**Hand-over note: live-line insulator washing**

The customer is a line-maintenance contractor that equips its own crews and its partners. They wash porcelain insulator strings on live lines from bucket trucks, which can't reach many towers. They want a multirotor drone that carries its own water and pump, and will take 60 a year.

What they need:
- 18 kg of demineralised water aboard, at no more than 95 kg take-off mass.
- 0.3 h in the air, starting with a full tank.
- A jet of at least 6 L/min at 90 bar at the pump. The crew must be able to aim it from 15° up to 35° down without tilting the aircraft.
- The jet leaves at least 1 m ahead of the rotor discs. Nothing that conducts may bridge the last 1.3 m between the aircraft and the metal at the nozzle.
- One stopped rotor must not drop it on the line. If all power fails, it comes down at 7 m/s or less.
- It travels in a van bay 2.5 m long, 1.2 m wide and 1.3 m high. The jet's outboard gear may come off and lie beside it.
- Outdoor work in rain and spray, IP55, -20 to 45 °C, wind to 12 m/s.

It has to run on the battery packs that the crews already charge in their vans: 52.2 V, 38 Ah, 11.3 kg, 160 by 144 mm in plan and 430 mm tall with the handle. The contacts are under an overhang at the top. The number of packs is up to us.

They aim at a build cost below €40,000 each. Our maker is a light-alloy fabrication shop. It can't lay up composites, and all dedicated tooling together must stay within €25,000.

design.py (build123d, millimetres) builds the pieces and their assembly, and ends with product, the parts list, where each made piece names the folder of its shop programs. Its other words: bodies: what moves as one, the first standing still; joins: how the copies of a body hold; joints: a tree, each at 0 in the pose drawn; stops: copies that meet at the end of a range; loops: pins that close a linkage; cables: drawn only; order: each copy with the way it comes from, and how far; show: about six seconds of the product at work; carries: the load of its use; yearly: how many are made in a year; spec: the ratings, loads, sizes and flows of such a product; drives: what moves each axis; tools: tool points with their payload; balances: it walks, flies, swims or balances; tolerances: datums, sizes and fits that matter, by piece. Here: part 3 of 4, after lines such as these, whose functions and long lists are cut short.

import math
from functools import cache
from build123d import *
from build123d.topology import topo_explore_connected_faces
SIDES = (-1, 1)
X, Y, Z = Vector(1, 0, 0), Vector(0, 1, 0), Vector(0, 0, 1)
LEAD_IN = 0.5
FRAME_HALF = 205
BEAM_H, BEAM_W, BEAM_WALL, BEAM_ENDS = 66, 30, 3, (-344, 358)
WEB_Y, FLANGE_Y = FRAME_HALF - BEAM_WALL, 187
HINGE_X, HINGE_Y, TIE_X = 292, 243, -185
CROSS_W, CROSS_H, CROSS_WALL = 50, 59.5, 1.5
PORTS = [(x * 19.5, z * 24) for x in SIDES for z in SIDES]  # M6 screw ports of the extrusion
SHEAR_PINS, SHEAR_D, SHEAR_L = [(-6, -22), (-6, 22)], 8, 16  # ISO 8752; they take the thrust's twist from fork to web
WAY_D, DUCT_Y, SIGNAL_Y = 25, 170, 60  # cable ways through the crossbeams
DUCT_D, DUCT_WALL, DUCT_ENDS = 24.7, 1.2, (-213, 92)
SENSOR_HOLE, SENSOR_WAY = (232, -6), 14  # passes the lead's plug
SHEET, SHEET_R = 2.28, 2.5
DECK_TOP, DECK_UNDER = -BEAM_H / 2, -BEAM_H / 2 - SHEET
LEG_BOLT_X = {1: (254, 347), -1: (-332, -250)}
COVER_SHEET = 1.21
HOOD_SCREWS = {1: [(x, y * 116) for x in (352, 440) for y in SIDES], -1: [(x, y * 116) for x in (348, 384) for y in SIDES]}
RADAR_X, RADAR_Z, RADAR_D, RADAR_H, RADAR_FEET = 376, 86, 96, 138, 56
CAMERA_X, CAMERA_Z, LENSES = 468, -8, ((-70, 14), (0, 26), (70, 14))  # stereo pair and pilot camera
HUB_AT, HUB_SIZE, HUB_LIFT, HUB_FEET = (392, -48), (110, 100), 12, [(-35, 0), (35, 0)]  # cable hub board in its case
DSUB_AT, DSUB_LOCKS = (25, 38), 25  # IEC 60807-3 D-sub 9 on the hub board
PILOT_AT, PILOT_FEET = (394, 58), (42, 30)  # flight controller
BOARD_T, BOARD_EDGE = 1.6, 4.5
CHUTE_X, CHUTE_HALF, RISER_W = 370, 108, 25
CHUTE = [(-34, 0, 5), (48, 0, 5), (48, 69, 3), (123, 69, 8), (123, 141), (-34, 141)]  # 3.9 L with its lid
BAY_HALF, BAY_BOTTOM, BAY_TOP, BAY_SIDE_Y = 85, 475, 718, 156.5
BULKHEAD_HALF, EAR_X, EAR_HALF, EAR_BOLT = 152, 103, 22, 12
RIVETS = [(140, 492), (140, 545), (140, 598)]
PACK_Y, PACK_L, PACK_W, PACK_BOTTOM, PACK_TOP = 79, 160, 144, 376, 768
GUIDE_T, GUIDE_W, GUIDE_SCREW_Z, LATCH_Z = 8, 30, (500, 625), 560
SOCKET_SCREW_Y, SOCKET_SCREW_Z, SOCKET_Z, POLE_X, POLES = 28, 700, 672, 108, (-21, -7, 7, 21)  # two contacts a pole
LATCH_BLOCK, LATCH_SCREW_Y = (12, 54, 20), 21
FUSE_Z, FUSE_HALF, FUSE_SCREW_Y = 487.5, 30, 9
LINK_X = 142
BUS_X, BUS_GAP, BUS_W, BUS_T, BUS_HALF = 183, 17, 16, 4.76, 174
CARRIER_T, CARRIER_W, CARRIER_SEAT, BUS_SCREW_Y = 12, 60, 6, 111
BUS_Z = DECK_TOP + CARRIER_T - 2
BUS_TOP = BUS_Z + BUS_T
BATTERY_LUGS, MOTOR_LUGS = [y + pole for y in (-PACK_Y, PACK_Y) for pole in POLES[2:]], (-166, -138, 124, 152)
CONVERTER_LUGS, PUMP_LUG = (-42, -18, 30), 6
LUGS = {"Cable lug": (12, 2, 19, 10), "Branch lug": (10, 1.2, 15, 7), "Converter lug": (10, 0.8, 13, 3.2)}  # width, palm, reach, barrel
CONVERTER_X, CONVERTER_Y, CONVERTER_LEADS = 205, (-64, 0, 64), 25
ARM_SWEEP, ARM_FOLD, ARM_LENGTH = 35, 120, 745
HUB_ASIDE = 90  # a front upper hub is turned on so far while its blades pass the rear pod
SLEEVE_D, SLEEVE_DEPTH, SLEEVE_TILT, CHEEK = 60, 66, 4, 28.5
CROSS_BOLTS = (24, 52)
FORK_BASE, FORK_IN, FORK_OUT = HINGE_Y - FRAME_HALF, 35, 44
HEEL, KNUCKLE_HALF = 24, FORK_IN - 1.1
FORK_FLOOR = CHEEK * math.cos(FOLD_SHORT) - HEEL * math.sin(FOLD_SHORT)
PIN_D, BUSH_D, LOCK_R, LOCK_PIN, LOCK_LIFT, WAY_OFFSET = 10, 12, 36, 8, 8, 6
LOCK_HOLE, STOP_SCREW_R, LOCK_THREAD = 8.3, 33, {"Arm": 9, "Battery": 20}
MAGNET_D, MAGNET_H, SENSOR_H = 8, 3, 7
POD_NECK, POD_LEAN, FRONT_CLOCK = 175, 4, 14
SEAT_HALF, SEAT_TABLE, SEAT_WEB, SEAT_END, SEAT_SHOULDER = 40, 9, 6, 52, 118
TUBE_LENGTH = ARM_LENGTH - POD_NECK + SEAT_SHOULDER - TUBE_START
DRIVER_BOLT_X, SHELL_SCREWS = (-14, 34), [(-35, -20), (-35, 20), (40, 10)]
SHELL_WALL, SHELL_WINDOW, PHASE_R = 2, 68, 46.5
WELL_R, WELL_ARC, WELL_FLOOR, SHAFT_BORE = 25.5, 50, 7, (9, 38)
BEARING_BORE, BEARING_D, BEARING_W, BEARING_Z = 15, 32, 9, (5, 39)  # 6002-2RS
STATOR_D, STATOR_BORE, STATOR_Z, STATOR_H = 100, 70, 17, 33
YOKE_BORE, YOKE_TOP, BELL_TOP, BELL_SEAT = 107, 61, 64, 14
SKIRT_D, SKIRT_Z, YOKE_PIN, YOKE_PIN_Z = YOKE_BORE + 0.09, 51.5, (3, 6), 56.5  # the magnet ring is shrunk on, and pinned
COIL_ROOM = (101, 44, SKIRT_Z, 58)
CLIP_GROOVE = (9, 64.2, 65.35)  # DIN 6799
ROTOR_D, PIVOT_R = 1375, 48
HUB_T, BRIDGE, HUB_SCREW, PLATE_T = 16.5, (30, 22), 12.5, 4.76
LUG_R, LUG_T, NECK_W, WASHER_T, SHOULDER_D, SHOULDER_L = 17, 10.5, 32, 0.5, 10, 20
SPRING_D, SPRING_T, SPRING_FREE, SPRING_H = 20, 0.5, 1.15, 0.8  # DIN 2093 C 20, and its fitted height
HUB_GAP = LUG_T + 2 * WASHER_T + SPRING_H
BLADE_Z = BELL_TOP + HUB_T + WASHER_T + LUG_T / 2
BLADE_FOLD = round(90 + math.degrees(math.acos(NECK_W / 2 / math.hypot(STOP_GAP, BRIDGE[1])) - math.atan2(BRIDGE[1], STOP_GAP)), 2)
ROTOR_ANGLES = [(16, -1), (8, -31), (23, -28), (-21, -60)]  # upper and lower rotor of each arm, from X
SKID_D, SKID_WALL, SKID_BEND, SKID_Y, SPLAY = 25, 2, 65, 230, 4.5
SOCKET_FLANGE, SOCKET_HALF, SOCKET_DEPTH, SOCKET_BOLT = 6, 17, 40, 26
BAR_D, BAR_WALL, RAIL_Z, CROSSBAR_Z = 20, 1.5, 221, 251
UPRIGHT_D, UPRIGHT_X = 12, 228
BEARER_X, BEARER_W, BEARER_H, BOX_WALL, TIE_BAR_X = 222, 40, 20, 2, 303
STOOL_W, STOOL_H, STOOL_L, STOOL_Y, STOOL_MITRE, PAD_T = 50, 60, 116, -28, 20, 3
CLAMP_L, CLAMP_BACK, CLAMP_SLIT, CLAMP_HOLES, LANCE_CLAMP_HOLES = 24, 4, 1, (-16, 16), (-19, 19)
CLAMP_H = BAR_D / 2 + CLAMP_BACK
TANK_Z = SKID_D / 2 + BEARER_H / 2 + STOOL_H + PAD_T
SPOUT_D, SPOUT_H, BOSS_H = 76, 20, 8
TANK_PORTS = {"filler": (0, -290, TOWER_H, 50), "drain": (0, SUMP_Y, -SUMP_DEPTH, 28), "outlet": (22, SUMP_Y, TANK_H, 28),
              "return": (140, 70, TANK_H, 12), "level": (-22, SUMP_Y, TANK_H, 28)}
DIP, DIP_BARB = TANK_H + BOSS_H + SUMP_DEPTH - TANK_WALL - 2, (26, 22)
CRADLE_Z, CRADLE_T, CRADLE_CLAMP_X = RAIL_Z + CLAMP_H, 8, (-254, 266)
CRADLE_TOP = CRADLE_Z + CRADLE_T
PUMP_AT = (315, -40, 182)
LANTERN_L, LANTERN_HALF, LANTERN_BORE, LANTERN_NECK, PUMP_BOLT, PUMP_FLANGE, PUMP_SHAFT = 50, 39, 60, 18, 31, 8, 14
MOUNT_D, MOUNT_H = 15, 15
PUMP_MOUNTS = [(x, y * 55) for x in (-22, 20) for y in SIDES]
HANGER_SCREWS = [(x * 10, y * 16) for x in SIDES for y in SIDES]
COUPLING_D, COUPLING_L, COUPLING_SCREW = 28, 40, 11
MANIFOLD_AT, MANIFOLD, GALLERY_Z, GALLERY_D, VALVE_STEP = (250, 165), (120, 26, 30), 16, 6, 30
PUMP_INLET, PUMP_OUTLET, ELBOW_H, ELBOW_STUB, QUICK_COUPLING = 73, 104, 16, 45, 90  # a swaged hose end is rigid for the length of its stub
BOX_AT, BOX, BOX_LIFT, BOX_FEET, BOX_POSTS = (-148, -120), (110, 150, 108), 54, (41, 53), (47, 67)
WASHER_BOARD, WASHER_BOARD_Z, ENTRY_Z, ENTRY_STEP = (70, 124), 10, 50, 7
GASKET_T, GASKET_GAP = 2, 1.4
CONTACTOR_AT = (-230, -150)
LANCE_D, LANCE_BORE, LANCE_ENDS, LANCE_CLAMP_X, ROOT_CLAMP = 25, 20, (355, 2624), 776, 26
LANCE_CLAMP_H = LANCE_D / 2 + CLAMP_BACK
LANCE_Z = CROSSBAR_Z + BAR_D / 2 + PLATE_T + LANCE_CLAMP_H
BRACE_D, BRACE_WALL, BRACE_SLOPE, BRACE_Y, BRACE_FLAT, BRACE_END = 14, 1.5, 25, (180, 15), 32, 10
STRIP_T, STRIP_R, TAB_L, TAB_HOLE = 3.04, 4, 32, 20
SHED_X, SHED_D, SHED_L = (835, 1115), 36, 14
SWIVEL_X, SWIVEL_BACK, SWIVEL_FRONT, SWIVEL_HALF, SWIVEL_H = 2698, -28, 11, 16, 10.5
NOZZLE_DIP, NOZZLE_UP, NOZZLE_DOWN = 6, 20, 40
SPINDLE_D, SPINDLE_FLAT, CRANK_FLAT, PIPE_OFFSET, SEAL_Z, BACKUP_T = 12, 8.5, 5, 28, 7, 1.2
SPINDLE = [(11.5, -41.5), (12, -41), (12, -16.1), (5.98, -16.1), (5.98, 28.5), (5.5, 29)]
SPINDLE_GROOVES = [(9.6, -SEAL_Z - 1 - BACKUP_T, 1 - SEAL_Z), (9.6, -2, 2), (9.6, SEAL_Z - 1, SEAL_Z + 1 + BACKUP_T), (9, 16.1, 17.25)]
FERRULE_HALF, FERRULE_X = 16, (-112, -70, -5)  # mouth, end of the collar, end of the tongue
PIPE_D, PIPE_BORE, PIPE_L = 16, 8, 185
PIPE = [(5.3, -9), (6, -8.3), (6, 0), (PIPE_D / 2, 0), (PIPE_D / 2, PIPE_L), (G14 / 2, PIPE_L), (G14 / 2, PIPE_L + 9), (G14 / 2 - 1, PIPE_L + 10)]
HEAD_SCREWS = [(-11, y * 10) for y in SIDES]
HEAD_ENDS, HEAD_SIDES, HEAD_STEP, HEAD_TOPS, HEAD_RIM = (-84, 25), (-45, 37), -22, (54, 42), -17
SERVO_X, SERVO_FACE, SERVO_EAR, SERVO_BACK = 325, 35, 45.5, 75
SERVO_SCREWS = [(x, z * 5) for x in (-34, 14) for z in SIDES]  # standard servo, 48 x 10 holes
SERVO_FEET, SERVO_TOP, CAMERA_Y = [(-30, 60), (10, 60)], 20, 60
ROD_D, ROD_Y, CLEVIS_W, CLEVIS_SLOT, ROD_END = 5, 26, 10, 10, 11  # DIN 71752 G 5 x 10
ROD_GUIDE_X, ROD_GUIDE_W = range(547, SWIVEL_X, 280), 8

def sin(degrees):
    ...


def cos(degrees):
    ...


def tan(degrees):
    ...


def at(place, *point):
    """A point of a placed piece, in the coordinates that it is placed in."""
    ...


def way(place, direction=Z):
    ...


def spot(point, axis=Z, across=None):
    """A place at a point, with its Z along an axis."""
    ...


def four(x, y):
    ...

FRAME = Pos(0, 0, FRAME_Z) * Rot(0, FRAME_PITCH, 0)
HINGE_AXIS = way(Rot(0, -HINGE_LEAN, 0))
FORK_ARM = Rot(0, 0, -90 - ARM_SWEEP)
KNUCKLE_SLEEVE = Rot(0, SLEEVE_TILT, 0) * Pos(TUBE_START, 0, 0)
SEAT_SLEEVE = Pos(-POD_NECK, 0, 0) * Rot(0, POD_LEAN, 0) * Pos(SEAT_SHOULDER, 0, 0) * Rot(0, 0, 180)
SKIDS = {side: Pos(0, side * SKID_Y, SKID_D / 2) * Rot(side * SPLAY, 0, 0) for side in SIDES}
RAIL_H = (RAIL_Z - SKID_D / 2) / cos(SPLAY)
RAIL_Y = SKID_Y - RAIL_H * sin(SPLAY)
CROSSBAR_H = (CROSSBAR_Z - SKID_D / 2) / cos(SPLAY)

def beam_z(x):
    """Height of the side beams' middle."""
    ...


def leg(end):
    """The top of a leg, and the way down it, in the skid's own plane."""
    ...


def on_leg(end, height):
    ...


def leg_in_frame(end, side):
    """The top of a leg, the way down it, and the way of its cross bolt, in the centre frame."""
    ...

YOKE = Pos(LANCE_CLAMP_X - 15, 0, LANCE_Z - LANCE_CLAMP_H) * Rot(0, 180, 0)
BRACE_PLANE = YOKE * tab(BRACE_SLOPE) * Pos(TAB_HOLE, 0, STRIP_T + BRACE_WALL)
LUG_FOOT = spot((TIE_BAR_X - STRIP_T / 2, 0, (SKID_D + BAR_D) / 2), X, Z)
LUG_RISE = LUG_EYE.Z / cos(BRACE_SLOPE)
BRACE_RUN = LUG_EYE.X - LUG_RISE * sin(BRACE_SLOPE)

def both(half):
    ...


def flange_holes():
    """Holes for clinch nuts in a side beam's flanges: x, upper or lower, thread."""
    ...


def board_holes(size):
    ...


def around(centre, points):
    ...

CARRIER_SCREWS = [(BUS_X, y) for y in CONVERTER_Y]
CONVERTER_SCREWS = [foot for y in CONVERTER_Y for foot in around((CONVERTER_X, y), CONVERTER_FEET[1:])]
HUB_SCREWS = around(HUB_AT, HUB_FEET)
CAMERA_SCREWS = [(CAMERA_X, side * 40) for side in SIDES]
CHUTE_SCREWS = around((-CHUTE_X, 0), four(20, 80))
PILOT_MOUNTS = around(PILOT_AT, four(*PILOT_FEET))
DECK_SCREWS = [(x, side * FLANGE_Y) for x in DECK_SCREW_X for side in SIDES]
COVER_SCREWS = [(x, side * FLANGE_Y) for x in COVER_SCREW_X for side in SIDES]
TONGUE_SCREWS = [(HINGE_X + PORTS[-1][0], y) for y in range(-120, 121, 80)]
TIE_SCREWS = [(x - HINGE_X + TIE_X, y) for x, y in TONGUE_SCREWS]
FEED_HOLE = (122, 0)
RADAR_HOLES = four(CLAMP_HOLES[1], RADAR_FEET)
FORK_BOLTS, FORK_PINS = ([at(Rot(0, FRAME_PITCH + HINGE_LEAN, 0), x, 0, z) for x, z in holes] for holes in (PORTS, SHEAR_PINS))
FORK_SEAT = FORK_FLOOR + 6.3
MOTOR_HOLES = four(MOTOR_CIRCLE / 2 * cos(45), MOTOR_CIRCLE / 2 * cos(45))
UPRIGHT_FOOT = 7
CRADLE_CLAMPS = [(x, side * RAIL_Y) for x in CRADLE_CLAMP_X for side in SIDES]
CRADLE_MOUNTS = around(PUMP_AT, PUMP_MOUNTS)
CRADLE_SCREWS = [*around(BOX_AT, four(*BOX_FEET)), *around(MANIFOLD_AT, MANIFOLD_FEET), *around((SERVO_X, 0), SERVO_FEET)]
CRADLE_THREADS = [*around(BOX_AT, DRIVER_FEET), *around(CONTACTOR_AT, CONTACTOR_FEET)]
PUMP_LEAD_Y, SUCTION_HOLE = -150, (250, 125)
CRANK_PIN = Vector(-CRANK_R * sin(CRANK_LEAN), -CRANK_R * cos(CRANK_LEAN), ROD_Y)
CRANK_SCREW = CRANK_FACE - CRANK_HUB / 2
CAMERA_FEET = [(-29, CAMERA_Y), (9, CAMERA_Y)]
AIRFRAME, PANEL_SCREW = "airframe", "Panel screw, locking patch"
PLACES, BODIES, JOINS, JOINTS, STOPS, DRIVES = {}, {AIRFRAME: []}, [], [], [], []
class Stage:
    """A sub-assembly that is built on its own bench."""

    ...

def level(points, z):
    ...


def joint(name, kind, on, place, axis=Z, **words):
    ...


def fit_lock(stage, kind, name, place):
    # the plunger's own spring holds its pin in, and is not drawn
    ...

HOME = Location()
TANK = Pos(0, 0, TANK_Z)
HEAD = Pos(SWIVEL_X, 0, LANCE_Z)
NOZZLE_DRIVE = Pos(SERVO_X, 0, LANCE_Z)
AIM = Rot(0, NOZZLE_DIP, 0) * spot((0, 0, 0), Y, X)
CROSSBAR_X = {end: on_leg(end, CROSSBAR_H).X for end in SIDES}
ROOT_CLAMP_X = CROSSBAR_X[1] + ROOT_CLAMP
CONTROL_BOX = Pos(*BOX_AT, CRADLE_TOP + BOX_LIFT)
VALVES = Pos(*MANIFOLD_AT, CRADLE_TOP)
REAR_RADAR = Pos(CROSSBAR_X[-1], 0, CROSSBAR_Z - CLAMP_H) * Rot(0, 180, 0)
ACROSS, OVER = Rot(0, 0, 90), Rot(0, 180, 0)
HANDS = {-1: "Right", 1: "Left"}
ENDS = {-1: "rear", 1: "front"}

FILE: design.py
def landing_frame():
    """TIG welded in a jig, and powder coated as one."""
    frame, sides, skids = Stage("landing frame"), {}, []
    for side, place in SKIDS.items():
        stage = sides[side] = Stage(f"{HANDS[side].lower()} side frame")
        skid = stage.put("Skid", place)
        stage.put("Skid toe", place, X, joins=[("weld", skid)])
        rail = stage.put("Side rail", place * Pos(0, 0, RAIL_H), joins=[("weld", skid)], path=[way(place) * -50, Y * 60])
        stage.row("Upright", place, [(x, 0, UPRIGHT_FOOT) for x in both(UPRIGHT_X)], travel=230, joins=[("weld", skid), ("weld", rail)])
        skids.append(("weld", skid))
    frame.take(sides[-1])
    bearers = [frame.put("Tank bearer", Pos(x, 0, SKID_D / 2) * ACROSS, X, joins=skids) for x in both(BEARER_X)]
    tie = frame.put("Tie bar", Pos(TIE_BAR_X, 0, SKID_D / 2) * ACROSS * Rot(90, 0, 0), X, joins=skids)
    bars = [frame.put("Crossbar", spot((CROSSBAR_X[end], 0, CROSSBAR_Z), -leg(end)[1], Y), X, joins=skids) for end in SIDES]
    frame.take(sides[1], Y)
    frame.put("Lance shelf", Pos(CROSSBAR_X[1], 0, CROSSBAR_Z + BAR_D / 2), joins=[("weld", bars[1])])
    for y in both(BRACE_Y[0]):
        frame.put("Brace lug", Pos(0, y, LUG_RISE) * LUG_FOOT, X, joins=[("weld", tie)])
    places = [Pos(x, STOOL_Y, TANK_Z - PAD_T) * ACROSS for x in both(BEARER_X)]
    stools = [frame.put("Tank stool", place * Pos(0, 0, -STOOL_H / 2), joins=[("weld", bearer)]) for place, bearer in zip(places, bearers)]
    for place, stool in zip(places, stools):
        frame.put("Tank pad", place, joins=[("glue", stool)])
    for end, side in four(1, 1):
        top, down, across = leg_in_frame(end, side)
        frame.put(f"{HANDS[side]} {ENDS[end]} leg socket", FRAME, -down, joins=[("glue", skids[side > 0][1])])
        for piece, sign in (("Leg bolt", 1), ("Lock nut M5", -1)):
            frame.row(piece, FRAME, [top + down * SOCKET_BOLT + across * sign * SOCKET_HALF], across * sign, 50)
    return frame


def fit_tank(main):
    """The tank is hooked under the right rail by its filler and swung down; its fittings are spin-welded."""
    stage = Stage("tank")
    tank = stage.put("Tank", TANK)
    for piece, port in (("Filler neck", "filler"), ("Return fitting", "return")):
        stage.put(piece, TANK * Pos(TANK_PORTS[port][:3]), joins=[("weld", tank)])
    for piece, port, axis in (("Drain plug", "drain", -Z), ("Outlet strainer", "outlet", Z), ("Level sensor", "level", Z)):
        boss = TANK * spot(TANK_PORTS[port][:3], axis, X)
        stage.put("Tank boss", boss, joins=[("weld", tank)])
        stage.put(piece, boss * Pos(0, 0, BOSS_H), travel=170)
    main.take(stage, turn={"at": (0, -RAIL_Y, RAIL_Z), "axis": X, "angle": 90}, path=[Y * 110, Z * 700])
    main.put("Tank cap", PLACES["Filler neck"][0] * Pos(0, 0, SPOUT_H))
    for x in both(BEARER_X):
        main.put("Tank strap", TANK * Pos(x, 0, 0), joins=[("tie", tank)], in_place="tied")


def pump_set():
    stage, centre = Stage("pump set"), Pos(*PUMP_AT)
    stage.put("Pump lantern", centre)
    motor = stage.unit(("Pump motor", "Pump motor shaft"), centre * spot(Y * -LANTERN_L / 2, -Y, X), "pump", spin=180)
    stage.put("Pump coupling", centre * spot((0, 0, 0), Y, X), body="pump")
    stage.unit(("Pump", "Pump shaft"), centre * spot(Y * LANTERN_L / 2, Y, X), "pump")
    stage.row("Coupling set screw, thread lock", centre, [(0, y, -COUPLING_D / 2) for y in both(COUPLING_SCREW)], -Z, body="pump")
    for piece, side in (("Pump bolt", -1), ("Lock nut M6", 1)):
        stage.row(piece, centre, [(x, side * (LANTERN_L / 2 + PUMP_FLANGE), z) for x, z in four(PUMP_BOLT, PUMP_BOLT)], Y * side, 130)
    stage.put("Pump elbow", centre * spot(Y * (LANTERN_L / 2 + PUMP_OUTLET), Y, Z))
    joint("pump", "hinge", AIRFRAME, centre, Y)
    DRIVES.append({"joint": "pump", "by": motor, "rated": 5.3, "peak": 10, "speed": 3600 * 6})
    return stage


def nozzle_drive():
    """Servo and camera stay on the aircraft, so that no wire runs along the lance."""
    stage, place = Stage("nozzle drive"), NOZZLE_DRIVE
    mount = [("press", stage.put("Servo mount", place))]
    stage.row("Case insert", place, level(SERVO_FEET, CRADLE_TOP - LANCE_Z), -Z, joins=mount)
    stage.row("Board insert", place, level(CAMERA_FEET, SERVO_TOP), joins=mount)
    servo = [stage.copy("Nozzle servo", place), stage.copy("Servo output", place * AIM, "nozzle servo")]
    stage.steps.append({"put": servo, "from": -Y, "travel": 50})
    for piece, y, out in (("Servo screw, locking patch", SERVO_EAR - 2.5, -Y), ("Lock nut M3", SERVO_BACK, Y)):
        stage.row(piece, place, [(x, y, z) for x, z in SERVO_SCREWS], out, 60)
    stage.put("Aiming camera", place * Pos(0, 0, SERVO_TOP))
    stage.row("Shell screw, locking patch", place, level(CAMERA_FEET, SERVO_TOP + 2.5))
    # the range is set in the servo; the swivel has no stops of its own
    joint("nozzle servo", "hinge", AIRFRAME, place * Pos(0, SERVO_FACE, 0), Y, range=[-NOZZLE_UP - NOZZLE_DIP, NOZZLE_DOWN - NOZZLE_DIP])
    DRIVES.append({"joint": "nozzle servo", "by": servo, "rated": 1.2, "peak": 3.5, "speed": 300})
    return stage


def washer():
    stage = Stage("washer")
    stage.put("Washer cradle", Pos(0, 0, CRADLE_Z))
    stage.row("Rubber mount", HOME, level(CRADLE_MOUNTS, CRADLE_TOP))
    stage.row("Mount screw, locking patch", HOME, level(CRADLE_MOUNTS, CRADLE_Z), -Z)
    valves, (length, _, height) = Stage("valve block"), MANIFOLD
    valves.put("Manifold", VALVES)
    for piece, x in (("Unloader valve", -VALVE_STEP), ("Relief valve", 0), ("Pressure sensor", VALVE_STEP)):
        valves.put(piece, VALVES * Pos(x, 0, height))
    for piece, end in (("Solenoid valve", -1), ("Hose elbow", 1)):
        valves.put(piece, VALVES * spot((end * length / 2, 0, GALLERY_Z), X * end, Z))
    stage.take(valves)
    stage.take(nozzle_drive())
    stage.put("Pump controller", Pos(*BOX_AT, CRADLE_TOP))
    stage.put("Pump contactor", Pos(*CONTACTOR_AT, CRADLE_TOP))
    stage.row("Mount screw, locking patch", HOME, level(CRADLE_THREADS, CRADLE_TOP + 4), travel=120)
    stage.row("Box pillar", HOME, level(around(BOX_AT, four(*BOX_FEET)), CRADLE_TOP))
    stage.row("Cradle screw, thread lock", HOME, level(CRADLE_SCREWS, CRADLE_Z), -Z)
    stage.take(pump_set(), -Z)
    hanger = Pos(*PUMP_AT[:2], CRADLE_TOP + MOUNT_H)
    stage.put("Pump hanger", hanger, path=[Z * 5, Y * -10, Z * 70])
    stage.row("Bracket screw M5, locking patch", hanger, level(HANGER_SCREWS, PLATE_T))
    stage.row("Washer M4", hanger, level(PUMP_MOUNTS, PLATE_T))
    stage.row(PANEL_SCREW, hanger, level(PUMP_MOUNTS, PLATE_T + 0.8))
    box = stage.put("Control box", CONTROL_BOX)
    stage.row(PANEL_SCREW, CONTROL_BOX, level(four(*BOX_FEET), 3), travel=120)
    stage.row("Board insert", CONTROL_BOX, level(board_holes(WASHER_BOARD), WASHER_BOARD_Z), travel=120, joins=[("press", box)])
    stage.row("Lid insert", CONTROL_BOX, level(four(*BOX_POSTS), BOX[2]), joins=[("press", box)])
    stage.put("Washer board", CONTROL_BOX * Pos(0, 0, WASHER_BOARD_Z), travel=120)
    stage.row("Board screw, locking patch", CONTROL_BOX, level(board_holes(WASHER_BOARD), WASHER_BOARD_Z + BOARD_T), travel=120)
    stage.put("Cable grommet", CONTROL_BOX * Pos(0, BOX[1] / 2, ENTRY_Z), Y, joins=[("snap", box)])
    stage.put("Lid gasket", CONTROL_BOX * Pos(0, 0, BOX[2]))
    stage.put("Control box lid", CONTROL_BOX * Pos(0, 0, BOX[2] + GASKET_GAP))
    stage.row(PANEL_SCREW, CONTROL_BOX, level(four(*BOX_POSTS), BOX[2] + GASKET_GAP + 4))
    return stage


def fit_washer(main):
    clamps = [Pos(x, y, RAIL_Z) * ACROSS for x, y in CRADLE_CLAMPS]
    for clamp in clamps:
        main.put("Clamp cap", clamp)
    main.take(washer(), path=[X * -5, Z * 110, X * -20, Z * 40, X * -45, Y * 600])
    for clamp in clamps:
        main.put("Clamp saddle", clamp * OVER)
        main.row("Cradle clamp screw, thread lock", clamp, [(x, 0, CLAMP_H + CRADLE_T) for x in CLAMP_HOLES])
    for y in both(RADAR_FEET):
        main.put("Clamp saddle", REAR_RADAR * Pos(0, y, -CLAMP_H) * OVER)
        main.put("Clamp cap", REAR_RADAR * Pos(0, y, -CLAMP_H))
    main.put("Radar", REAR_RADAR)
    main.row("Clamp screw, thread lock", REAR_RADAR, level(RADAR_HOLES, 5))


def battery_bay():
    stage, face = Stage("battery bay"), BAY_HALF + SHEET
    for end in (1, -1):
        wall, turn = Stage(f"{ENDS[end]} bulkhead"), Rot(0, 0, 90 - 90 * end)
        plate = wall.put(f"{ENDS[end].title()} bulkhead", HOME)
        for side in SIDES:
            wall.row("Clinch nut M5", antenna_place(end * EAR_X, side), [(-BEAM_WALL - SHEET, 0, z) for z in both(EAR_BOLT)], -X, joins=[("press", plate)])
        for y in both(PACK_Y):
            wall.put("Battery guide", turn * Pos(BAY_HALF, y, 0), -X)
            wall.row(PANEL_SCREW, turn, [(face, y, z) for z in GUIDE_SCREW_Z], X)
            if end > 0:
                wall.put("Battery socket", Pos(0, y, 0), X)
                wall.steps[-1]["put"] += [wall.copy("Socket contact", Pos(POLE_X, y + v, 0)) for v in POLES]
                wall.row(PANEL_SCREW, HOME, [(BAY_HALF, y + v, SOCKET_SCREW_Z) for v in both(SOCKET_SCREW_Y)], -X)
            else:
                wall.put("Latch block", turn * Pos(face, y, LATCH_Z), X)
                wall.row(PANEL_SCREW, turn, [(BAY_HALF, y + v, LATCH_Z) for v in both(LATCH_SCREW_Y)], -X)
        if end > 0:
            wall.put("Pump fuse", Pos(face, FEED_HOLE[1], FUSE_Z), X)
            wall.row(PANEL_SCREW, HOME, [(BAY_HALF, FEED_HOLE[1] + y, FUSE_Z) for y in both(FUSE_SCREW_Y)], -X)
        stage.take(wall, Z, 300)
        for side in SIDES:
            if end > 0:
                stage.put("Bay side", Rot(0, 0, 90 * side), X)
            stage.row("Bay rivet", HOME, [(end * (face + COVER_SHEET), side * y, z) for y, z in RIVETS], X * end)
    return stage


def hinge(end, side):
    """Where an arm's fork, knuckle, tube and pod lie."""
    pivot = at(FRAME, end * HINGE_X, side * HINGE_Y, 0)
    fork = spot(pivot, HINGE_AXIS * end * side, Y.cross(HINGE_AXIS) * -end)
    knuckle = spot(pivot, HINGE_AXIS * end, way(fork * FORK_ARM, X))
    tube = knuckle * KNUCKLE_SLEEVE
    roll = side * FRONT_CLOCK if end > 0 else 180
    return fork, knuckle, tube, tube * Rot(roll, 0, 0) * Pos(TUBE_LENGTH, 0, 0) * Rot(0, 0, 180) * SEAT_SLEEVE.inverse()


def lock_place(end, side, up=-1):
    """The lock is under the fork, away from the upper rotor; the arm's sensor is over it."""
    fork, knuckle = hinge(end, side)[:2]
    return spot(at(knuckle, LOCK_R, 0, 0) + HINGE_AXIS * up * FORK_OUT, HINGE_AXIS * up, way(fork, X))


def antenna_place(x, side):
    return Pos(x, side * FRAME_HALF, beam_z(x)) * Rot(0, 0, 90 * side)


def centre_frame():
    stage, beams = Stage("centre frame"), {}
    for side in SIDES:
        beams[side] = Stage(f"{HANDS[side].lower()} side beam")
        beam = beams[side].put(f"{HANDS[side]} side beam", FRAME)
        for x, up, thread in flange_holes():
            beams[side].row(f"Clinch nut M{thread}", FRAME, [(x, side * FLANGE_Y, up * (BEAM_H / 2 - BEAM_WALL))], Z * -up, 10, joins=[("press", beam)])
    stage.take(beams[-1])
    for x in (-HINGE_X, HINGE_X, TIE_X):  # the middle crossbeam is tapped like the front one
        stage.put("Crossbeam" if x == -HINGE_X else "Front crossbeam", FRAME * Pos(x, 0, 0), Y)
    stage.take(battery_bay(), Y)
    stage.take(beams[1], Y)
    for side in SIDES:
        stage.row("Beam screw, thread lock", FRAME, [(TIE_X + x, side * FRAME_HALF, z) for x, z in PORTS], Y * side)
        for end in SIDES:
            fork = hinge(end, side)[0]
            web = f"{HANDS[side]} side beam-1"
            holder = stage.put(f"{HANDS[side]} hinge fork", fork, -Y)
            stage.row("Cable bush", fork, [(WAY_OFFSET, FORK_BASE + 5, 0)], -Y, joins=[("glue", holder)])
            stage.row("Sensor cable bush", FRAME, [(end * SENSOR_HOLE[0], side * (WEB_Y - 1), SENSOR_HOLE[1])], Y * side, joins=[("glue", web)])
            stage.row("Fork screw 12.9, thread lock", fork, [(bolt.X, FORK_SEAT, -side * bolt.Z) for bolt in FORK_BOLTS], -Y, 100)
            stage.row("Fork pin", fork, [(pin.X, FORK_FLOOR + 0.5 + SHEAR_L, -side * pin.Z) for pin in FORK_PINS], -Y, 100, joins=[("press", holder), ("press", web)])
        stage.put("Satellite antenna", antenna_place(-EAR_X, side), X)
        stage.put("Link antenna", antenna_place(LINK_X, side), X)
        for screw, x, seat, out in (("Clamp screw, thread lock", -EAR_X, 22, X), ("Bay screw, thread lock", EAR_X, 0, X), (PANEL_SCREW, LINK_X, -BEAM_WALL, -X)):
            stage.row(screw, antenna_place(x, side), [(seat, 0, z) for z in both(EAR_BOLT)], out, 60)
    stage.row("Tongue screw, locking patch", FRAME, level(TIE_SCREWS, CROSS_H / 2 + SHEET))
    for end, beam, signal_ways in ((-1, "Crossbeam-1", [-SIGNAL_Y]), (1, "Front crossbeam-1", both(SIGNAL_Y))):
        for wall, ways in ((-end, [*both(DUCT_Y), *signal_ways]), (end, signal_ways)):
            points = [(end * HINGE_X + wall * (CROSS_W / 2 - 3), y, 0) for y in ways]
            stage.row("Edge grommet", FRAME, points, X * wall, 20, joins=[("glue", beam)])
    stage.row("Cable duct", FRAME, [(DUCT_ENDS[0], y, 0) for y in both(DUCT_Y)], X, 560, joins=[("glue", "Front crossbeam-2")])
    for end in SIDES:
        plate = stage.put(f"{ENDS[end].title()} deck", FRAME * Pos(0, 0, DECK_UNDER), path=[way(FRAME, X * end - Z) * 4, Z * -50, X * end * 320])
        stage.row("Clinch nut M4", FRAME, [(end * x, y, DECK_TOP) for x, y in HOOD_SCREWS[end]], joins=[("press", plate)])
    stage.row(PANEL_SCREW, FRAME, level(DECK_SCREWS, DECK_UNDER), -Z)
    stage.row("Edge grommet", FRAME, level([FEED_HOLE], DECK_UNDER - 1), joins=[("glue", plate)])
    stage.row("Converter grommet", FRAME, [(CONVERTER_X + CONVERTER_LEADS, y, DECK_UNDER) for y in CONVERTER_Y], joins=[("glue", plate)])
    return stage


def on_bars(terminals):
    return [(BUS_X + pole * BUS_GAP, pole * y) for pole in SIDES for y in terminals]

def lug_place(x, y, end):
    """A lug points fore or aft; a motor terminal has one each way, and the one that crosses the other bar lies on top."""
    stacked = (x, y) in on_bars(MOTOR_LUGS) and (x - BUS_X) * end < 0
    return Pos(x, y, BUS_TOP + stacked * LUGS["Branch lug"][1]) * Rot(0, 0, 90 - 90 * end)


def fit_bus(main):
    """The bars are coated but for their terminals, which are sealed with silicone once they are tight."""
    for y in CONVERTER_Y:
        main.put("Converter", FRAME * Pos(CONVERTER_X, y, DECK_UNDER), -Z)
    main.row(PANEL_SCREW, FRAME, level(CONVERTER_SCREWS, DECK_TOP))
    bus = Stage("power bus")
    bus.put("Bus carrier", FRAME * Pos(BUS_X, 0, DECK_TOP))
    for pole in SIDES:
        bus.put("Bus bar", FRAME * Pos(BUS_X + pole * BUS_GAP, 0, BUS_Z) * Rot(0, 0, 90 - 90 * pole))
    bus.row("Bus screw", FRAME, level(on_bars(both(BUS_SCREW_Y)), BUS_TOP))
    main.take(bus, way(FRAME))
    main.row("Carrier screw, thread lock", FRAME, level(CARRIER_SCREWS, DECK_TOP + CARRIER_SEAT))
    for lug, terminals, ends in (("Cable lug", BATTERY_LUGS, [-1]), ("Branch lug", MOTOR_LUGS, SIDES), ("Converter lug", CONVERTER_LUGS, [1]),
                                 ("Branch lug", [PUMP_LUG], [-1])):
        for place in sorted((lug_place(x, y, end) for x, y in on_bars(terminals) for end in ends), key=lambda place: place.position.Z):
            main.put(lug, FRAME * place)
        top = BUS_TOP + len(ends) * LUGS[lug][1]
        main.row("Lug spring washer", FRAME, level(on_bars(terminals), top))
        main.row("Lug screw", FRAME, level(on_bars(terminals), top + 1.2))


def cable_hub():
    stage, place = Stage("cable hub"), FRAME * Pos(*HUB_AT, DECK_TOP)
    case = [("press", stage.put("Hub case", place))]
    stage.row("Case insert", place, level(HUB_FEET, 0), -Z, joins=case)
    stage.row("Board insert", place, level(board_holes(HUB_SIZE), HUB_LIFT), joins=case)
    stage.put("Hub board", place * Pos(0, 0, HUB_LIFT))
    stage.row("Board screw, locking patch", place, level(board_holes(HUB_SIZE), HUB_LIFT + BOARD_T))
    return stage


def fit_electrics(main):
    fit_bus(main)
    main.take(cable_hub(), way(FRAME))
    main.row("Rubber mount", FRAME, level(PILOT_MOUNTS, DECK_TOP))
    main.put("Flight controller", FRAME * Pos(*PILOT_AT, DECK_TOP + MOUNT_H))
    main.row("Deck screw, locking patch", FRAME, level(PILOT_MOUNTS, DECK_TOP + MOUNT_H + 4))
    main.put("Camera set", FRAME * Pos(CAMERA_X, 0, DECK_TOP))
    main.put("Parachute", FRAME * Pos(-CHUTE_X, 0, DECK_TOP))
    main.put("Parachute riser", FRAME * Pos(-HINGE_X, 0, 0), joins=[("tie", "Crossbeam-1")], in_place="tied")
    main.row("Damper screw, locking patch", FRAME, level(PILOT_MOUNTS, DECK_UNDER), -Z)
    main.row("Deck screw, locking patch", FRAME, level([*HUB_SCREWS, *CAMERA_SCREWS, *CHUTE_SCREWS], DECK_UNDER), -Z)


def fit_covers(main):
    """The covers go on once the arms' leads are in; the radar is plugged in as the nose is offered up."""
    stage, radar = Stage("nose"), FRAME * Pos(RADAR_X, 0, RADAR_Z)
    nose = stage.put("Nose cover", FRAME)
    stage.row("Radar insert", radar, level(RADAR_HOLES, 0), joins=[("press", nose)])  # knurled and melted in
    stage.put("Radar", radar)
    stage.row("Bracket screw M5, locking patch", radar, level(RADAR_HOLES, 5))
    main.take(stage, way(FRAME, X), 200)
    main.put("Bay cover", FRAME * Pos(0, 0, BEAM_H / 2), path=[way(FRAME) * 2, Z * 120])
    main.row("Deck screw, locking patch", FRAME, level(COVER_SCREWS, BEAM_H / 2 + COVER_SHEET))
    main.row("Tongue screw, locking patch", FRAME, level(TONGUE_SCREWS, BEAM_H / 2 + COVER_SHEET))
    main.put("Tail cover", FRAME * Rot(0, 0, 180), X, 110)
    main.row(PANEL_SCREW, FRAME, [(end * x, y, DECK_UNDER - 4) for end in SIDES for x, y in HOOD_SCREWS[end]], -Z)


def fit_motor(arm, rotor, place, angle):
    """A motor goes on and comes off whole: its screws lie captive under the bell, and are turned through the bell's windows."""
    stage, turning = Stage(f"{rotor} motor", arm.body), place * Rot(0, 0, angle)
    base = stage.put("Motor base", place)
    stator = stage.put("Motor stator", place, joins=[("glue", base)])
    # No pressing force crosses the balls: the bearings go on the shaft by their inner rings, and into the base by their outer rings
    spindle, rings = Stage(f"{rotor} spindle", arm.body), ("Bearing outer ring", "Bearing inner ring")
    shaft = spindle.put("Motor shaft", place, body=rotor)
    lower = spindle.unit(rings, place * Pos(0, 0, BEARING_Z[0]), rotor, travel=90)
    for piece, body in (("Inner spacer", rotor), ("Outer spacer", arm.body)):
        spindle.put(piece, place * Pos(0, 0, BEARING_Z[0] + BEARING_W), Z, 90, body)
    upper = spindle.unit(rings, place * Pos(0, 0, BEARING_Z[1]), rotor, travel=60)
    for outer, inner in (lower, upper):
        JOINS.extend([[outer, base, "press"], [shaft, inner, "press"]])
    stage.take(spindle, -way(place))
    stage.put("Retaining ring", place * Pos(0, 0, BEARING_Z[0] - 1.2), -Z)
    stage.row("Motor screw, thread lock", place, level(MOTOR_HOLES, WELL_FLOOR), travel=70)
    # The chilled bell drops into the magnet ring; the two are pinned, balanced to G6.3, and pressed on against the shaft's head
    drum = Stage(f"{rotor} bell", rotor)
    bell = drum.put("Motor bell", turning, joins=[("press", shaft)])
    magnets = drum.put("Magnet ring", turning, -Z, joins=[("press", bell)])
    for side in SIDES:
        drum.row("Yoke pin", turning, [(side * COIL_ROOM[0] / 2, 0, YOKE_PIN_Z)], X * side, joins=[("press", bell), ("press", magnets)])
    stage.take(drum, way(place))
    stage.put("Circlip", turning * Pos(0, 0, CLIP_GROOVE[1]), -X, 70, rotor)
    arm.take(stage, way(place))
    return [stator, magnets]


def fit_propeller(main, rotor, place, up, hand):
    """Each pivot screw is tightened on its shoulder; the disc spring alone sets the blade's friction."""
    stage, pivots = Stage(f"{rotor} propeller", rotor), [(x, 0) for x in both(PIVOT_R)]
    top = BELL_TOP + HUB_T + HUB_GAP
    hub = stage.put("Blade hub", place * Pos(0, 0, BELL_TOP))
    stage.row("Blade washer", place, level(pivots, BELL_TOP + HUB_T))
    for k, turn in enumerate((180, 0)):
        fold, root = rotor.replace("rotor", f"blade {k + 1}"), place * Rot(0, 0, turn) * Pos(PIVOT_R, 0, BLADE_Z) * Rot(90 - 90 * up, 0, 0)
        blade = stage.put("Propeller blade CCW" if hand > 0 else "Propeller blade CW", root, Z * up, body=fold)
        sprung = stage.put("Blade washer", place * Pos(*pivots[k], top - SPRING_H - WASHER_T))
        joint(fold, "hinge", rotor, root, range=both(BLADE_FOLD), holds_by=[sprung, blade])
        STOPS.extend({"joint": fold, "at": angle, "between": [blade, hub]} for angle in both(BLADE_FOLD))
    stage.row("Blade spring", place, level(pivots, top - SPRING_H))
    stage.put("Blade clamp plate", place * Pos(0, 0, top))
    stage.row("Blade bolt, thread lock", place, level(pivots, top + PLATE_T))
    main.take(stage, way(place), 40)
    main.row("Hub screw, thread lock", place, level(four(HUB_SCREW, HUB_SCREW), top + PLATE_T), travel=50, body=rotor)


CORNERS = [(1, -1), (-1, -1), (-1, 1), (1, 1)]
LEVELS = {1: "upper", -1: "lower"}


def corner(end, side):
    return f"{HANDS[side].lower()} {ENDS[end]}"


def rotor_at(end, side, up):
    """A rotor's name, its motor's place, its angle from the arm, and its hand (1 is anticlockwise from above)."""
    motor = hinge(end, side)[3] * Rot(90 - 90 * up, 0, 0) * Pos(0, 0, SEAT_HALF)
    heading = ROTOR_ANGLES[CORNERS.index((end, side))][up < 0]
    blade = way(motor.inverse(), Vector(cos(heading), sin(heading), 0))
    return f"{corner(end, side)} {LEVELS[up]} rotor", motor, round(math.degrees(math.atan2(blade.Y, blade.X))), -end * side * up


def blades_stowed(side):
    """Before an arm folds, the hubs on its side are turned across their arms and the blades laid side by side."""
    pose = {}
    for end, up in four(1, 1):
        rotor, _, angle, hand = rotor_at(end, side, up)
        pose[rotor] = (90 - angle * up) * hand
        pose.update({rotor.replace("rotor", "blade 1"): 90, rotor.replace("rotor", "blade 2"): -90})
    return pose


def blades_passing(side):
    """While the arms fold, the front upper blades are swung aside, clear of the rear arm's lower hub."""
    pose = blades_stowed(side)
    pose[rotor_at(1, side, 1)[0]] += HUB_ASIDE
    return pose


def fit_arm(main, end, side):
    name, (fork, root, along, pod) = f"{corner(end, side)} arm", hinge(end, side)
    arm = Stage(name, name)
    tube = arm.put("Rear arm tube" if end < 0 else f"{HANDS[side]} front arm tube", along)
    knuckle = arm.put("Arm knuckle", root, -way(KNUCKLE_SLEEVE, X), 80, joins=[("glue", tube)])
    arm.put("Motor seat", pod, -way(SEAT_SLEEVE, X), 80, joins=[("glue", tube)])
    for socket in (along, pod * SEAT_SLEEVE):
        for piece, sign in (("Arm bolt", 1), ("Lock nut M5", -1)):
            arm.row(piece, socket, [(x, sign * CHEEK, 0) for x in CROSS_BOLTS], Y * sign, 70)
    arm.row("Arm magnet", root, [(LOCK_R, 0, end * (KNUCKLE_HALF - LEAD_IN - MAGNET_H))], Z * end, joins=[("glue", knuckle)])
    halves = {up: pod * Rot(90 - 90 * up, 0, 0) for up in LEVELS}
    for up, half in halves.items():
        # a wrapped bush is sold oversize, and drawn as it sits once pressed in
        arm.row("Hinge bush", root, [Z * up * KNUCKLE_HALF], Z * up, joins=[("press", knuckle)])
        arm.put("Motor controller", half * Pos(0, SEAT_WEB / 2, 0), Y)
    for piece, sign in (("Controller bolt", 1), ("Lock nut M4", -1)):
        arm.row(piece, pod, [(x, sign * (SEAT_WEB / 2 + 14), 0) for x in DRIVER_BOLT_X], Y * sign, 60)
    for half in halves.values():
        arm.put("Pod shell", half)
        arm.row("Shell screw, locking patch", half, level(SHELL_SCREWS, SEAT_HALF + SHELL_WALL))
    for up in LEVELS:
        rotor, motor, angle, hand = rotor_at(end, side, up)
        joint(rotor, "hinge", name, motor, Z * up * hand)
        DRIVES.append({"joint": rotor, "by": fit_motor(arm, rotor, motor, angle), "rated": 9, "peak": 15, "speed": 2500 * 6})
    main.take(arm, way(root, X))
    pivot = spot(root.position, HINGE_AXIS)
    main.put("Hinge pin", pivot * Pos(0, 0, FORK_OUT), travel=110)
    main.row("Washer M8", pivot, [Z * -FORK_OUT], -Z, 20)
    main.row("Lock nut M8", pivot, [Z * -(FORK_OUT + 1.6)], -Z, 20)  # drawn up until the folded arm stays put
    pin = fit_lock(main, "Arm", f"{name} lock", lock_place(end, side))
    main.steps[-1]["put"].append(main.copy("Lock sensor", lock_place(end, side)))
    main.put("Arm sensor", lock_place(end, side, 1), travel=20)  # in series with the lock's: both close only on an open, pinned arm
    main.row("Stop screw, thread lock", fork * FORK_ARM, [(STOP_SCREW_R, -CHEEK - 10, 0)], -Y)
    # the lock holds the open arm; the folded one is held by the pivot's friction
    first = {f"{name} lock": LOCK_LIFT, **blades_passing(side)}
    if end < 0:  # the front arm folds first and opens last, which keeps the weight over the skids
        first.update({f"{corner(1, side)} arm lock": LOCK_LIFT, f"{corner(1, side)} arm": ARM_FOLD})
    joint(name, "hinge", AIRFRAME, fork, range=[0, ARM_FOLD], holds_by=[pin, knuckle], after=first)
    STOPS.extend({"joint": name, "at": angle, "between": [knuckle, f"{HANDS[side]} hinge fork-{1 if end < 0 else 2}"]} for angle in (0, ARM_FOLD))


def swivel():
    """The hose is made up to the body on the bench, and drawn back through the lance."""
    stage, axis = Stage("swivel"), HEAD * AIM
    stage.put("Swivel body", HEAD)
    stage.row("Bonded seal", HEAD, [X * SWIVEL_BACK], -X)
    stage.row("Hose stem", HEAD, [X * (SWIVEL_BACK - 2)], -X)
    spindle = Stage("spindle", "nozzle")
    spindle.put("Swivel spindle", axis)
    for piece, z in (("Back-up ring", SPINDLE_GROOVES[0][1]), ("Swivel seal", -SEAL_Z), ("Swivel seal", SEAL_Z), ("Back-up ring", SEAL_Z + 1)):
        spindle.row(piece, axis, [Z * z])
    spindle.row("Spindle plug, thread lock", axis, [Z * SPINDLE[0][1]], -Z)  # the anaerobic thread lock is also its seal
    spindle.row("Sealing ring M12", axis, [(SPINDLE_FLAT, 0, -PIPE_OFFSET)], X)
    pipe = axis * spot((SPINDLE_FLAT + 1.5, 0, -PIPE_OFFSET), X)
    spindle.put("Nozzle pipe", pipe)
    spindle.put("Nozzle seal", pipe * Pos(0, 0, PIPE[-1][1]))  # drawn as squeezed, from 1.5 to 1.2
    spindle.put("Nozzle", pipe * Pos(0, 0, PIPE_L))
    stage.take(spindle, -Y)
    stage.put("Circlip", axis * Pos(0, 0, SPINDLE_GROOVES[-1][1]), -X, body="nozzle")
    stage.put("Nozzle crank", axis, body="nozzle")
    stage.row("Crank set screw, thread lock", axis, [(CRANK_FLAT + 10, 0, CRANK_SCREW)], X, body="nozzle")
    joint("nozzle", "hinge", AIRFRAME, HEAD, Y)
    return stage


CLEVISES = {-1: Pos(at(NOZZLE_DRIVE * AIM, CRANK_PIN)), 1: Pos(at(HEAD * AIM, CRANK_PIN)) * OVER}
LANCE_CLAMPS = [Pos(x, 0, LANCE_Z) * ACROSS for x in (ROOT_CLAMP_X, LANCE_CLAMP_X)]


def pin_clevis(stage, end):
    pin = CLEVISES[end] * spot((0, 0, 0), Y * end, X)
    stage.put("Clevis pin", pin, -Z, 13, "push rod")
    stage.put("Clevis clip", pin * Pos(0, 0, CLEVIS_W / 2 + 0.1), -X, 15, "push rod")


def lance():
    """The push rod bends with the lance, and so keeps the jet's angle however the tip sags or sways up and down."""
    stage, push = Stage("lance"), Stage("push rod", "push rod")
    tube = [("glue", stage.put("Lance", spot((LANCE_ENDS[0], 0, LANCE_Z), X)))]
    for x in ROD_GUIDE_X:
        stage.put("Rod guide", Pos(x, 0, LANCE_Z), X, SWIVEL_X - x, joins=tube)
        if x + ROD_GUIDE_W in SHED_X:
            stage.row("Rain shed", HOME, [(x + ROD_GUIDE_W, 0, LANCE_Z)], X, SWIVEL_X - x, joins=tube)
    stage.put("Lance ferrule", HEAD, X, joins=tube)
    for clamp in LANCE_CLAMPS:
        stage.put("Lance saddle", clamp)
    bond = [("glue", push.put("Push rod", CLEVISES[-1] * spot(X * ROD_END, X)))]
    push.put("Clevis", CLEVISES[1], -X, joins=bond)
    stage.take(push, X, SWIVEL_X)
    stage.put("Clevis", CLEVISES[-1], -X, body="push rod", joins=bond)
    stage.take(swivel(), X)
    stage.row("Cradle screw, thread lock", HEAD, level(HEAD_SCREWS, -FERRULE_HALF), -Z)
    pin_clevis(stage, 1)
    stage.put("Head cover", HEAD, travel=80)
    stage.row("Head cover screw, locking patch", HEAD, level(HEAD_SCREWS, HEAD_TOPS[1]), travel=50)
    joint("push rod", "hinge", "nozzle servo", CLEVISES[-1], Y)
    return stage


def fit_lance(main):
    main.put("Lance cap", LANCE_CLAMPS[0] * OVER, -Z)
    main.take(lance(), Z, 30)
    main.put("Lance cap", LANCE_CLAMPS[1] * OVER)
    main.put("Brace yoke", YOKE)
    for clamp, plate in zip(LANCE_CLAMPS, (PLATE_T, STRIP_T)):
        main.row("Lance clamp screw, locking patch", clamp, [(x, 0, -LANCE_CLAMP_H - plate) for x in LANCE_CLAMP_HOLES], -Z)
    pin_clevis(main, -1)
    for side in SIDES:
        tip, foot = Vector(0, side * BRACE_Y[1], 0), Vector(BRACE_RUN, side * BRACE_Y[0], 0)
        brace = BRACE_PLANE * spot(tip, Z, foot - tip) * Pos(-BRACE_END, 0, 0)
        main.put("Lance brace", brace, turn={"at": at(BRACE_PLANE, tip), "axis": way(brace), "angle": -8 * side}, path=[way(brace) * 10, Vector(300, 0, -20)])
        for eye, sign in ((tip, 1), (foot, -1)):
            main.row("Bracket screw M5, locking patch", BRACE_PLANE, [eye + Z * sign * BRACE_WALL], Z * sign, 20)
            main.row("Lock nut M5", BRACE_PLANE, [eye - Z * sign * (BRACE_WALL + STRIP_T)], Z * -sign, 10)


def fit_batteries(main):
    for side in SIDES:
        name, place = f"{HANDS[side].lower()} battery", Pos(0, side * PACK_Y, 0)
        battery = main.put("Battery", place, travel=360, body=name)
        pin = fit_lock(main, "Battery", f"{name} lock", spot((-BAY_HALF - SHEET - LATCH_BLOCK[0], side * PACK_Y, LATCH_Z), -X))
        joint(name, "slide", AIRFRAME, place * Pos(0, 0, LATCH_Z), range=[0, 350], comes_out=True, holds_by=[pin, battery], after={f"{name} lock": LOCK_LIFT})
        STOPS.append({"joint": name, "at": 0, "between": [battery, f"Battery guide-{1 if side < 0 else 2}"]})


def aircraft():
    main = landing_frame()
    fit_tank(main)
    fit_washer(main)
    main.take(centre_frame(), way(FRAME), 300)
    main.row("Socket screw, thread lock", FRAME, [(x, y, DECK_UNDER - SOCKET_FLANGE) for end in SIDES for x in LEG_BOLT_X[end] for y in both(FLANGE_Y)], -Z, 18)
    fit_electrics(main)
    for end, side in CORNERS:
        fit_arm(main, end, side)
    fit_covers(main)
    for end, side, up in ((*place, up) for place in CORNERS for up in LEVELS):
        rotor, motor, angle, hand = rotor_at(end, side, up)
        fit_propeller(main, rotor, motor * Rot(0, 0, angle), up, hand)
    fit_lance(main)
    for height in (300, 450, 580):
        main.put("Leg cable tie", SKIDS[1] * spot(on_leg(-1, height), leg(-1)[1], -Y), joins=[("tie", "Skid-2")], in_place="tied")
    fit_batteries(main)
    return main.steps


ORDER = aircraft()


# Cables and hoses
# Power cores are drawn singly, signal cores in their sleeves; plugs, hose clips and the slack for changing a part are not drawn

HUB_ROWS = {38: ["washer", "front motors", "rear motors", "flight controller"], 17: [f"{corner(*place)} arm" for place in CORNERS],
            -4: ["supply", "parachute", "rear radar", "front radar", "camera"], -42: [f"{corner(*place)} arm lock" for place in CORNERS]}
HUB_PLUGS = {name: (19 * (k - 2), y) for y, names in HUB_ROWS.items() for k, name in enumerate(names)} | {"flight controller": DSUB_AT}
WASHER_PLUGS = {"contactor": (-17, 38), "supply": (0, 38), "valve": (17, 38), "camera": (18, 7), "throttle": (-15, -25), "servo": (15, -25),
                "level": (-15, -36), "pressure": (15, -36), "link": (0, -57)}
CORE_D, PHASE_D, CORE_STEP = 5, 4.5, 2.6  # 6 and 4 mm2 in silicone


def point_of(corner):
    """A cable's corner is a point on the airframe, or (body, point)."""
    body, point = corner if isinstance(corner, tuple) and len(corner) == 2 else (AIRFRAME, corner)
    return body, Vector(point)


def cable(d, corners, finish="black rubber"):
    """Straight runs between corners, joined by bends of 3.1 diameters' radius."""
    bodies, points = zip(*map(point_of, corners))
    runs = [(b - a).normalized() for a, b in zip(points, points[1:])]
    through = [[bodies[0], points[0], runs[0]]]
    for body, point, before, after in zip(bodies[1:], points[1:], runs, runs[1:]):
        lead = 3.1 * d * tan(before.get_angle(after) / 2)
        for tangent, run in ((point - before * lead, before), (point + after * lead, after)):
            if (tangent - through[-1][1]).dot(run) > 1:
                through.append([body, tangent, run])
    if (points[-1] - through[-1][1]).dot(runs[-1]) < 1:
        through.pop()
    return {"d": d, "finish": finish, "through": [*through, [bodies[-1], points[-1], runs[-1]]]}


def beside(corners, offset):
    """The corners of one core of a bundle, which starts at an offset from the bundle's middle."""
    bodies, points = zip(*map(point_of, corners))
    runs, offsets = [(b - a).normalized() for a, b in zip(points, points[1:])], [offset]
    for before, after in zip(runs, [*runs[1:], runs[-1]]):
        offsets.append(offsets[-1] - before * (offsets[-1].dot(before + after) / before.dot(before + after)))
    return [(body, point + offset) for body, point, offset in zip(bodies, points, offsets)]


def phases(corners, place=HOME):
    """Three cores in a bundle that starts along the Y of a place."""
    return [cable(PHASE_D, beside(corners, way(place * Rot(0, angle, 0), Z * CORE_STEP))) for angle in (0, 120, 240)]


def framed(*points):
    return [at(FRAME, point) for point in points]


def from_lug(x, y, end, straight_to, lug="Branch lug"):
    _, palm, reach, barrel = LUGS[lug]
    mouth = at(lug_place(x, y, end), reach, 0, (palm + barrel) / 2)
    return framed(mouth, (straight_to, y, mouth.Z))


def pole_colour(x):
    return "red rubber" if x > BUS_X else "black rubber"


def into_nose(side, lane):
    y, z = side * SIGNAL_Y + 5 * (lane % 3 - 1), 5 - 5 * (lane // 3)
    return framed((232, y, z + 10), (254, y, z), (330, y, z))


def onto_hub(plug, z=14):
    x, y = around(HUB_AT, [HUB_PLUGS[plug]])[0]
    return framed((x, y, z), (x, y, DECK_TOP + HUB_LIFT + BOARD_T))


def to_hub(side, lane, plug):
    round_pilot = framed((342, 12, 14)) if side > 0 else []
    return [*into_nose(side, lane), *round_pilot, *onto_hub(plug)]


def to_pilot(side, lane, port):
    x, y = PILOT_AT
    return [*into_nose(side, lane), *framed((x - 48, y + port, -4), (x - 35, y + port, -4))]


def through_duct(side, offset):
    y = side * (DUCT_Y + offset)
    return framed((DUCT_ENDS[0] - 14, y, 0), (DUCT_ENDS[1] + 8, y, 0), (146, y, 16))


def arm_cables(end, side):
    arm, (fork, _, tube, pod) = f"{corner(end, side)} arm", hinge(end, side)
    straight, gathered = (224, 254) if end > 0 else (142, DUCT_ENDS[1] + 16)
    bundle = [*framed((gathered, side * DUCT_Y, 0), (end * (HINGE_X - WAY_OFFSET), side * DUCT_Y, 0)), at(fork, 12.5, -5, 0),
              (arm, at(tube, 12, 0, 8.5 * end)), (arm, at(pod * SEAT_SLEEVE, 12, 0, 8.5))]  # over the cross bolts
    cables = []
    for k, (x, y) in enumerate(sorted((lug for lug in on_bars(MOTOR_LUGS) if lug[1] * side > 0), key=lambda lug: lug[1])):
        core = beside(bundle, way(FRAME, Vector(0, SIDES[k // 2], SIDES[k % 2]) * CORE_STEP))
        last = at(pod.inverse(), core[-1][1])
        cables.append(cable(CORE_D, [*from_lug(x, y, end, straight), *core, (arm, at(pod, -28, math.copysign(11, last.Y), last.Z))], pole_colour(x)))
    over_bus = framed((210, side * DUCT_Y, 18), (210, side * 70, 18)) if end > 0 else framed((146, side * DUCT_Y, 21))
    cables.append(cable(4, [*[*over_bus, *to_hub(side, 4 + end, arm)][::-1], *beside(bundle, way(FRAME) * 6.5), (arm, at(pod, -28, 6, 4))]))
    cables.append(cable(3, [(arm, at(pod, x, y, -14)) for x, y in ((-28, 10), (-40, 10), (-40, -10), (-28, -10))]))
    for half in (pod, pod * Rot(180, 0, 0)):
        cables += phases([(arm, at(half, 0, y, z)) for y, z in ((27, 16), (PHASE_R, 16), (PHASE_R, SEAT_HALF + STATOR_Z - 5))], half)
    lock, sensor, x = lock_place(end, side), lock_place(end, side, 1), end * SENSOR_HOLE[0]
    inside = through_duct(side, 8)[1:] if end < 0 else framed((214, side * 168, 24), (204, side * 80, 24))
    entry = framed((x, side * 215, -55 - 15 * end), *[(x, side * y, SENSOR_HOLE[1]) for y in (215, DUCT_Y + 8)])
    cables.append(cable(3, [at(lock, 24, 0, 9.5), at(lock, 45, 0, 9.5), *entry, *inside, *to_hub(side, 1 + end, f"{arm} lock")]))
    cables.append(cable(3, [*[at(sensor, -reach, 0, SENSOR_H - 2) for reach in (9.8, 44)], *[at(lock, -reach, 5, 9.5) for reach in (44, 7.5)]]))
    return cables


def from_converter(y, z):
    return framed(*[(CONVERTER_X + CONVERTER_LEADS + 4, y, height) for height in (DECK_UNDER, z)])


def frame_cables():
    cables, (pilot_x, pilot_y), pilot_top = [], PILOT_AT, DECK_TOP + MOUNT_H + 30
    for x, y in on_bars(BATTERY_LUGS):
        cables.append(cable(9, [*from_lug(x, y, -1, POLE_X + 3, "Cable lug"), (POLE_X, y, SOCKET_Z)], pole_colour(x)))
    for k, (x, y) in enumerate(sorted(on_bars(CONVERTER_LUGS), key=lambda lug: lug[1])):
        down = Vector(CONVERTER_X + CONVERTER_LEADS - (4 if x > BUS_X else 1), CONVERTER_Y[k // 2], DECK_UNDER)
        mouth, turn = from_lug(x, y, 1, down.X, "Converter lug")
        cables.append(cable(2.5, [mouth, turn, turn + Y * (down.Y - y), *framed(down)], pole_colour(x)))
    for side in SIDES:
        y = side * 191
        for x, lane, route in ((-EAR_X, 6, [(-93, y, -25), (-70, y, -25), (70, y, 25), (146, y, 25)]), (LINK_X, 8, [])):
            foot = antenna_place(x, side)
            cables.append(cable(2.5, [foot.position, at(foot, -14, 0, 0), *framed(*route), *to_pilot(side, lane, side * 3 * lane)]))
    for plug in HUB_ROWS[38][1:]:
        x = HUB_AT[0] + HUB_PLUGS[plug][0]
        cables.append(cable(4, [*framed((x, pilot_y - 35, pilot_top), (x, pilot_y - 35, 27)), *onto_hub(plug, 27)]))
    top, down = leg(-1)
    up_leg = [at(SKIDS[1], point + Y * -14) for point in (on_leg(-1, CROSSBAR_H + 24), top + down * 70)]
    cables += [
        cable(3, [REAR_RADAR.position + X * 16, REAR_RADAR.position + Vector(16, 0, 40), *up_leg, *framed((-227, 150, -62)),
                  *through_duct(1, -8), *to_hub(1, 1, "rear radar")]),
        cable(3, [*framed((CHUTE[1][0] - CHUTE_X, -SIGNAL_Y, 0), (-240, -SIGNAL_Y, 0)), *through_duct(-1, -8), *to_hub(-1, 1, "parachute")]),
        cable(3, [*framed((RADAR_X, 0, RADAR_Z), (RADAR_X, 0, 34)), *onto_hub("front radar", 34)]),
        cable(3, [*framed((CAMERA_X - 12, HUB_AT[1] + HUB_PLUGS["camera"][1], 9)), *onto_hub("camera", 9)]),
        cable(4, framed((CAMERA_X - 12, pilot_y, -4), (pilot_x + 35, pilot_y, -4))),
        cable(4, [*from_converter(CONVERTER_Y[0], -5), *to_hub(-1, 7, "supply")[1:]]),
        cable(4, [*from_converter(CONVERTER_Y[2], -5), *to_pilot(1, 7, 4)[1:]]),
    ]
    return cables


def from_box(plug, hole):
    x, y = WASHER_PLUGS[plug]
    lane = hole * ENTRY_STEP
    return [at(CONTROL_BOX, point) for point in ((x, y, WASHER_BOARD_Z + BOARD_T), (x, y, ENTRY_Z), (lane, 59, ENTRY_Z), (lane, 100 - 2 * hole, ENTRY_Z))]


def up_to_deck(lane):
    """From the washer up the front bulkhead, and through the feed hole."""
    x, y = FEED_HOLE[0] - 6, FEED_HOLE[1] + 4.5 * lane
    return [*[(96, y + 26, z) for z in (CRADLE_TOP + BOX_LIFT + ENTRY_Z, FUSE_Z + 45)], *framed((x, y, -50), (x, y, 14))]


def washer_cables():
    (pump_x, pump_y, pump_z), (valve_x, valve_y), (switch_x, switch_y), (box_x, box_y) = PUMP_AT, MANIFOLD_AT, CONTACTOR_AT, BOX_AT
    gallery, valve_top, low = CRADLE_TOP + GALLERY_Z, CRADLE_TOP + MANIFOLD[2], CRADLE_TOP + 18
    back, sender = (at(TANK, TANK_PORTS[port][:3]) for port in ("return", "level"))
    barb, inlet_y = at(PLACES["Outlet strainer"][0], DIP_BARB[0], 0, DIP_BARB[1]), pump_y + LANTERN_L / 2 + PUMP_INLET
    stubs = [at(PLACES[elbow][0], -ELBOW_STUB, 0, ELBOW_H) for elbow in ("Pump elbow", "Hose elbow")]
    minus, plus = (from_lug(x, y, -1, FEED_HOLE[0] + 3) for x, y in on_bars([PUMP_LUG]))
    camera = {side: [at(NOZZLE_DRIVE, x, CAMERA_Y + 4 * side, SERVO_TOP + 16) for x in (-55, -23)] for side in SIDES}
    return [
        cable(CORE_D, [*plus, (108, PUMP_LUG, FUSE_Z + FUSE_HALF)], "red rubber"),
        cable(CORE_D, [(108, PUMP_LUG, FUSE_Z - FUSE_HALF), (108, PUMP_LUG, 315), (switch_x, PUMP_LUG, 315), (switch_x, switch_y + 34, 315)], "red rubber"),
        cable(CORE_D, [(switch_x, switch_y + 34, low), (switch_x, -26, low), (box_x - 18, -26, low), (box_x - 18, box_y + 64, low)], "red rubber"),
        cable(CORE_D, [*minus, *framed((FEED_HOLE[0] + 3, -PUMP_LUG, -50)), (130, -PUMP_LUG, 540), (130, -PUMP_LUG, 315),
                       (box_x + 18, -PUMP_LUG, 315), (box_x + 18, -PUMP_LUG, low), (box_x + 18, box_y + 64, low)]),
        *phases([(box_x + 33, PUMP_LEAD_Y, low + 5), (pump_x, PUMP_LEAD_Y, low + 5), (pump_x, PUMP_LEAD_Y, pump_z + 37)], ACROSS),
        cable(4, [*from_box("contactor", -4), (switch_x, -11, 338), (switch_x, switch_y + 36, 338)]),
        cable(4, [*from_box("throttle", -3), (box_x, -14, low + 8), (box_x, box_y + 64, low + 8)]),
        cable(4, [*from_box("level", -2), sender + Z * 70, sender + Z * (BOSS_H + 14)]),
        cable(4, [*from_box("supply", -1), *up_to_deck(0), *from_converter(CONVERTER_Y[1], 14)[::-1]]),
        cable(4, [*from_box("link", 0), *up_to_deck(-1), *to_hub(-1, 4, "washer")]),
        cable(4, [*from_box("valve", 1), (valve_x - 85, valve_y, 340), (valve_x - 85, valve_y, gallery + 55)]),
        cable(4, [*from_box("pressure", 2), (valve_x + VALVE_STEP, 40, 345), (valve_x + VALVE_STEP, valve_y, 345), (valve_x + VALVE_STEP, valve_y, valve_top + 46)]),
        cable(4, [*from_box("servo", 3), *[at(NOZZLE_DRIVE, -10, y, z) for y, z in ((100, 52), (100, 0), (SERVO_FACE + 38, 0))]]),
        cable(4, [*from_box("camera", 4), *camera[-1]]),
        cable(4, [*camera[1][::-1], *up_to_deck(1), *to_pilot(1, 4, -4)]),
        # Suction, delivery, bypass and lance hoses: thermoplastic, without wire braid
        cable(14, [barb, barb + X * 44, (150, SUCTION_HOLE[1], 278), (*SUCTION_HOLE, 278), (*SUCTION_HOLE, 60), (pump_x, inlet_y, 60),
                   (pump_x, inlet_y, pump_z - 58)], "white plastic"),
        cable(9, [stubs[0], *[(stub.X, stub.Y, 95) for stub in stubs], stubs[1]]),
        cable(12, [(valve_x - VALVE_STEP, valve_y - 28, valve_top + 27), (valve_x - VALVE_STEP, back.Y, valve_top + 27), (back.X, back.Y, valve_top + 27), back + Z * 22], "white plastic"),
        cable(9, [at(PLACES["Solenoid valve"][0], 0, 0, QUICK_COUPLING), (62, valve_y, gallery), (62, 0, LANCE_Z), at(PLACES["Hose stem"][0], 0, 0, 33)]),
    ]
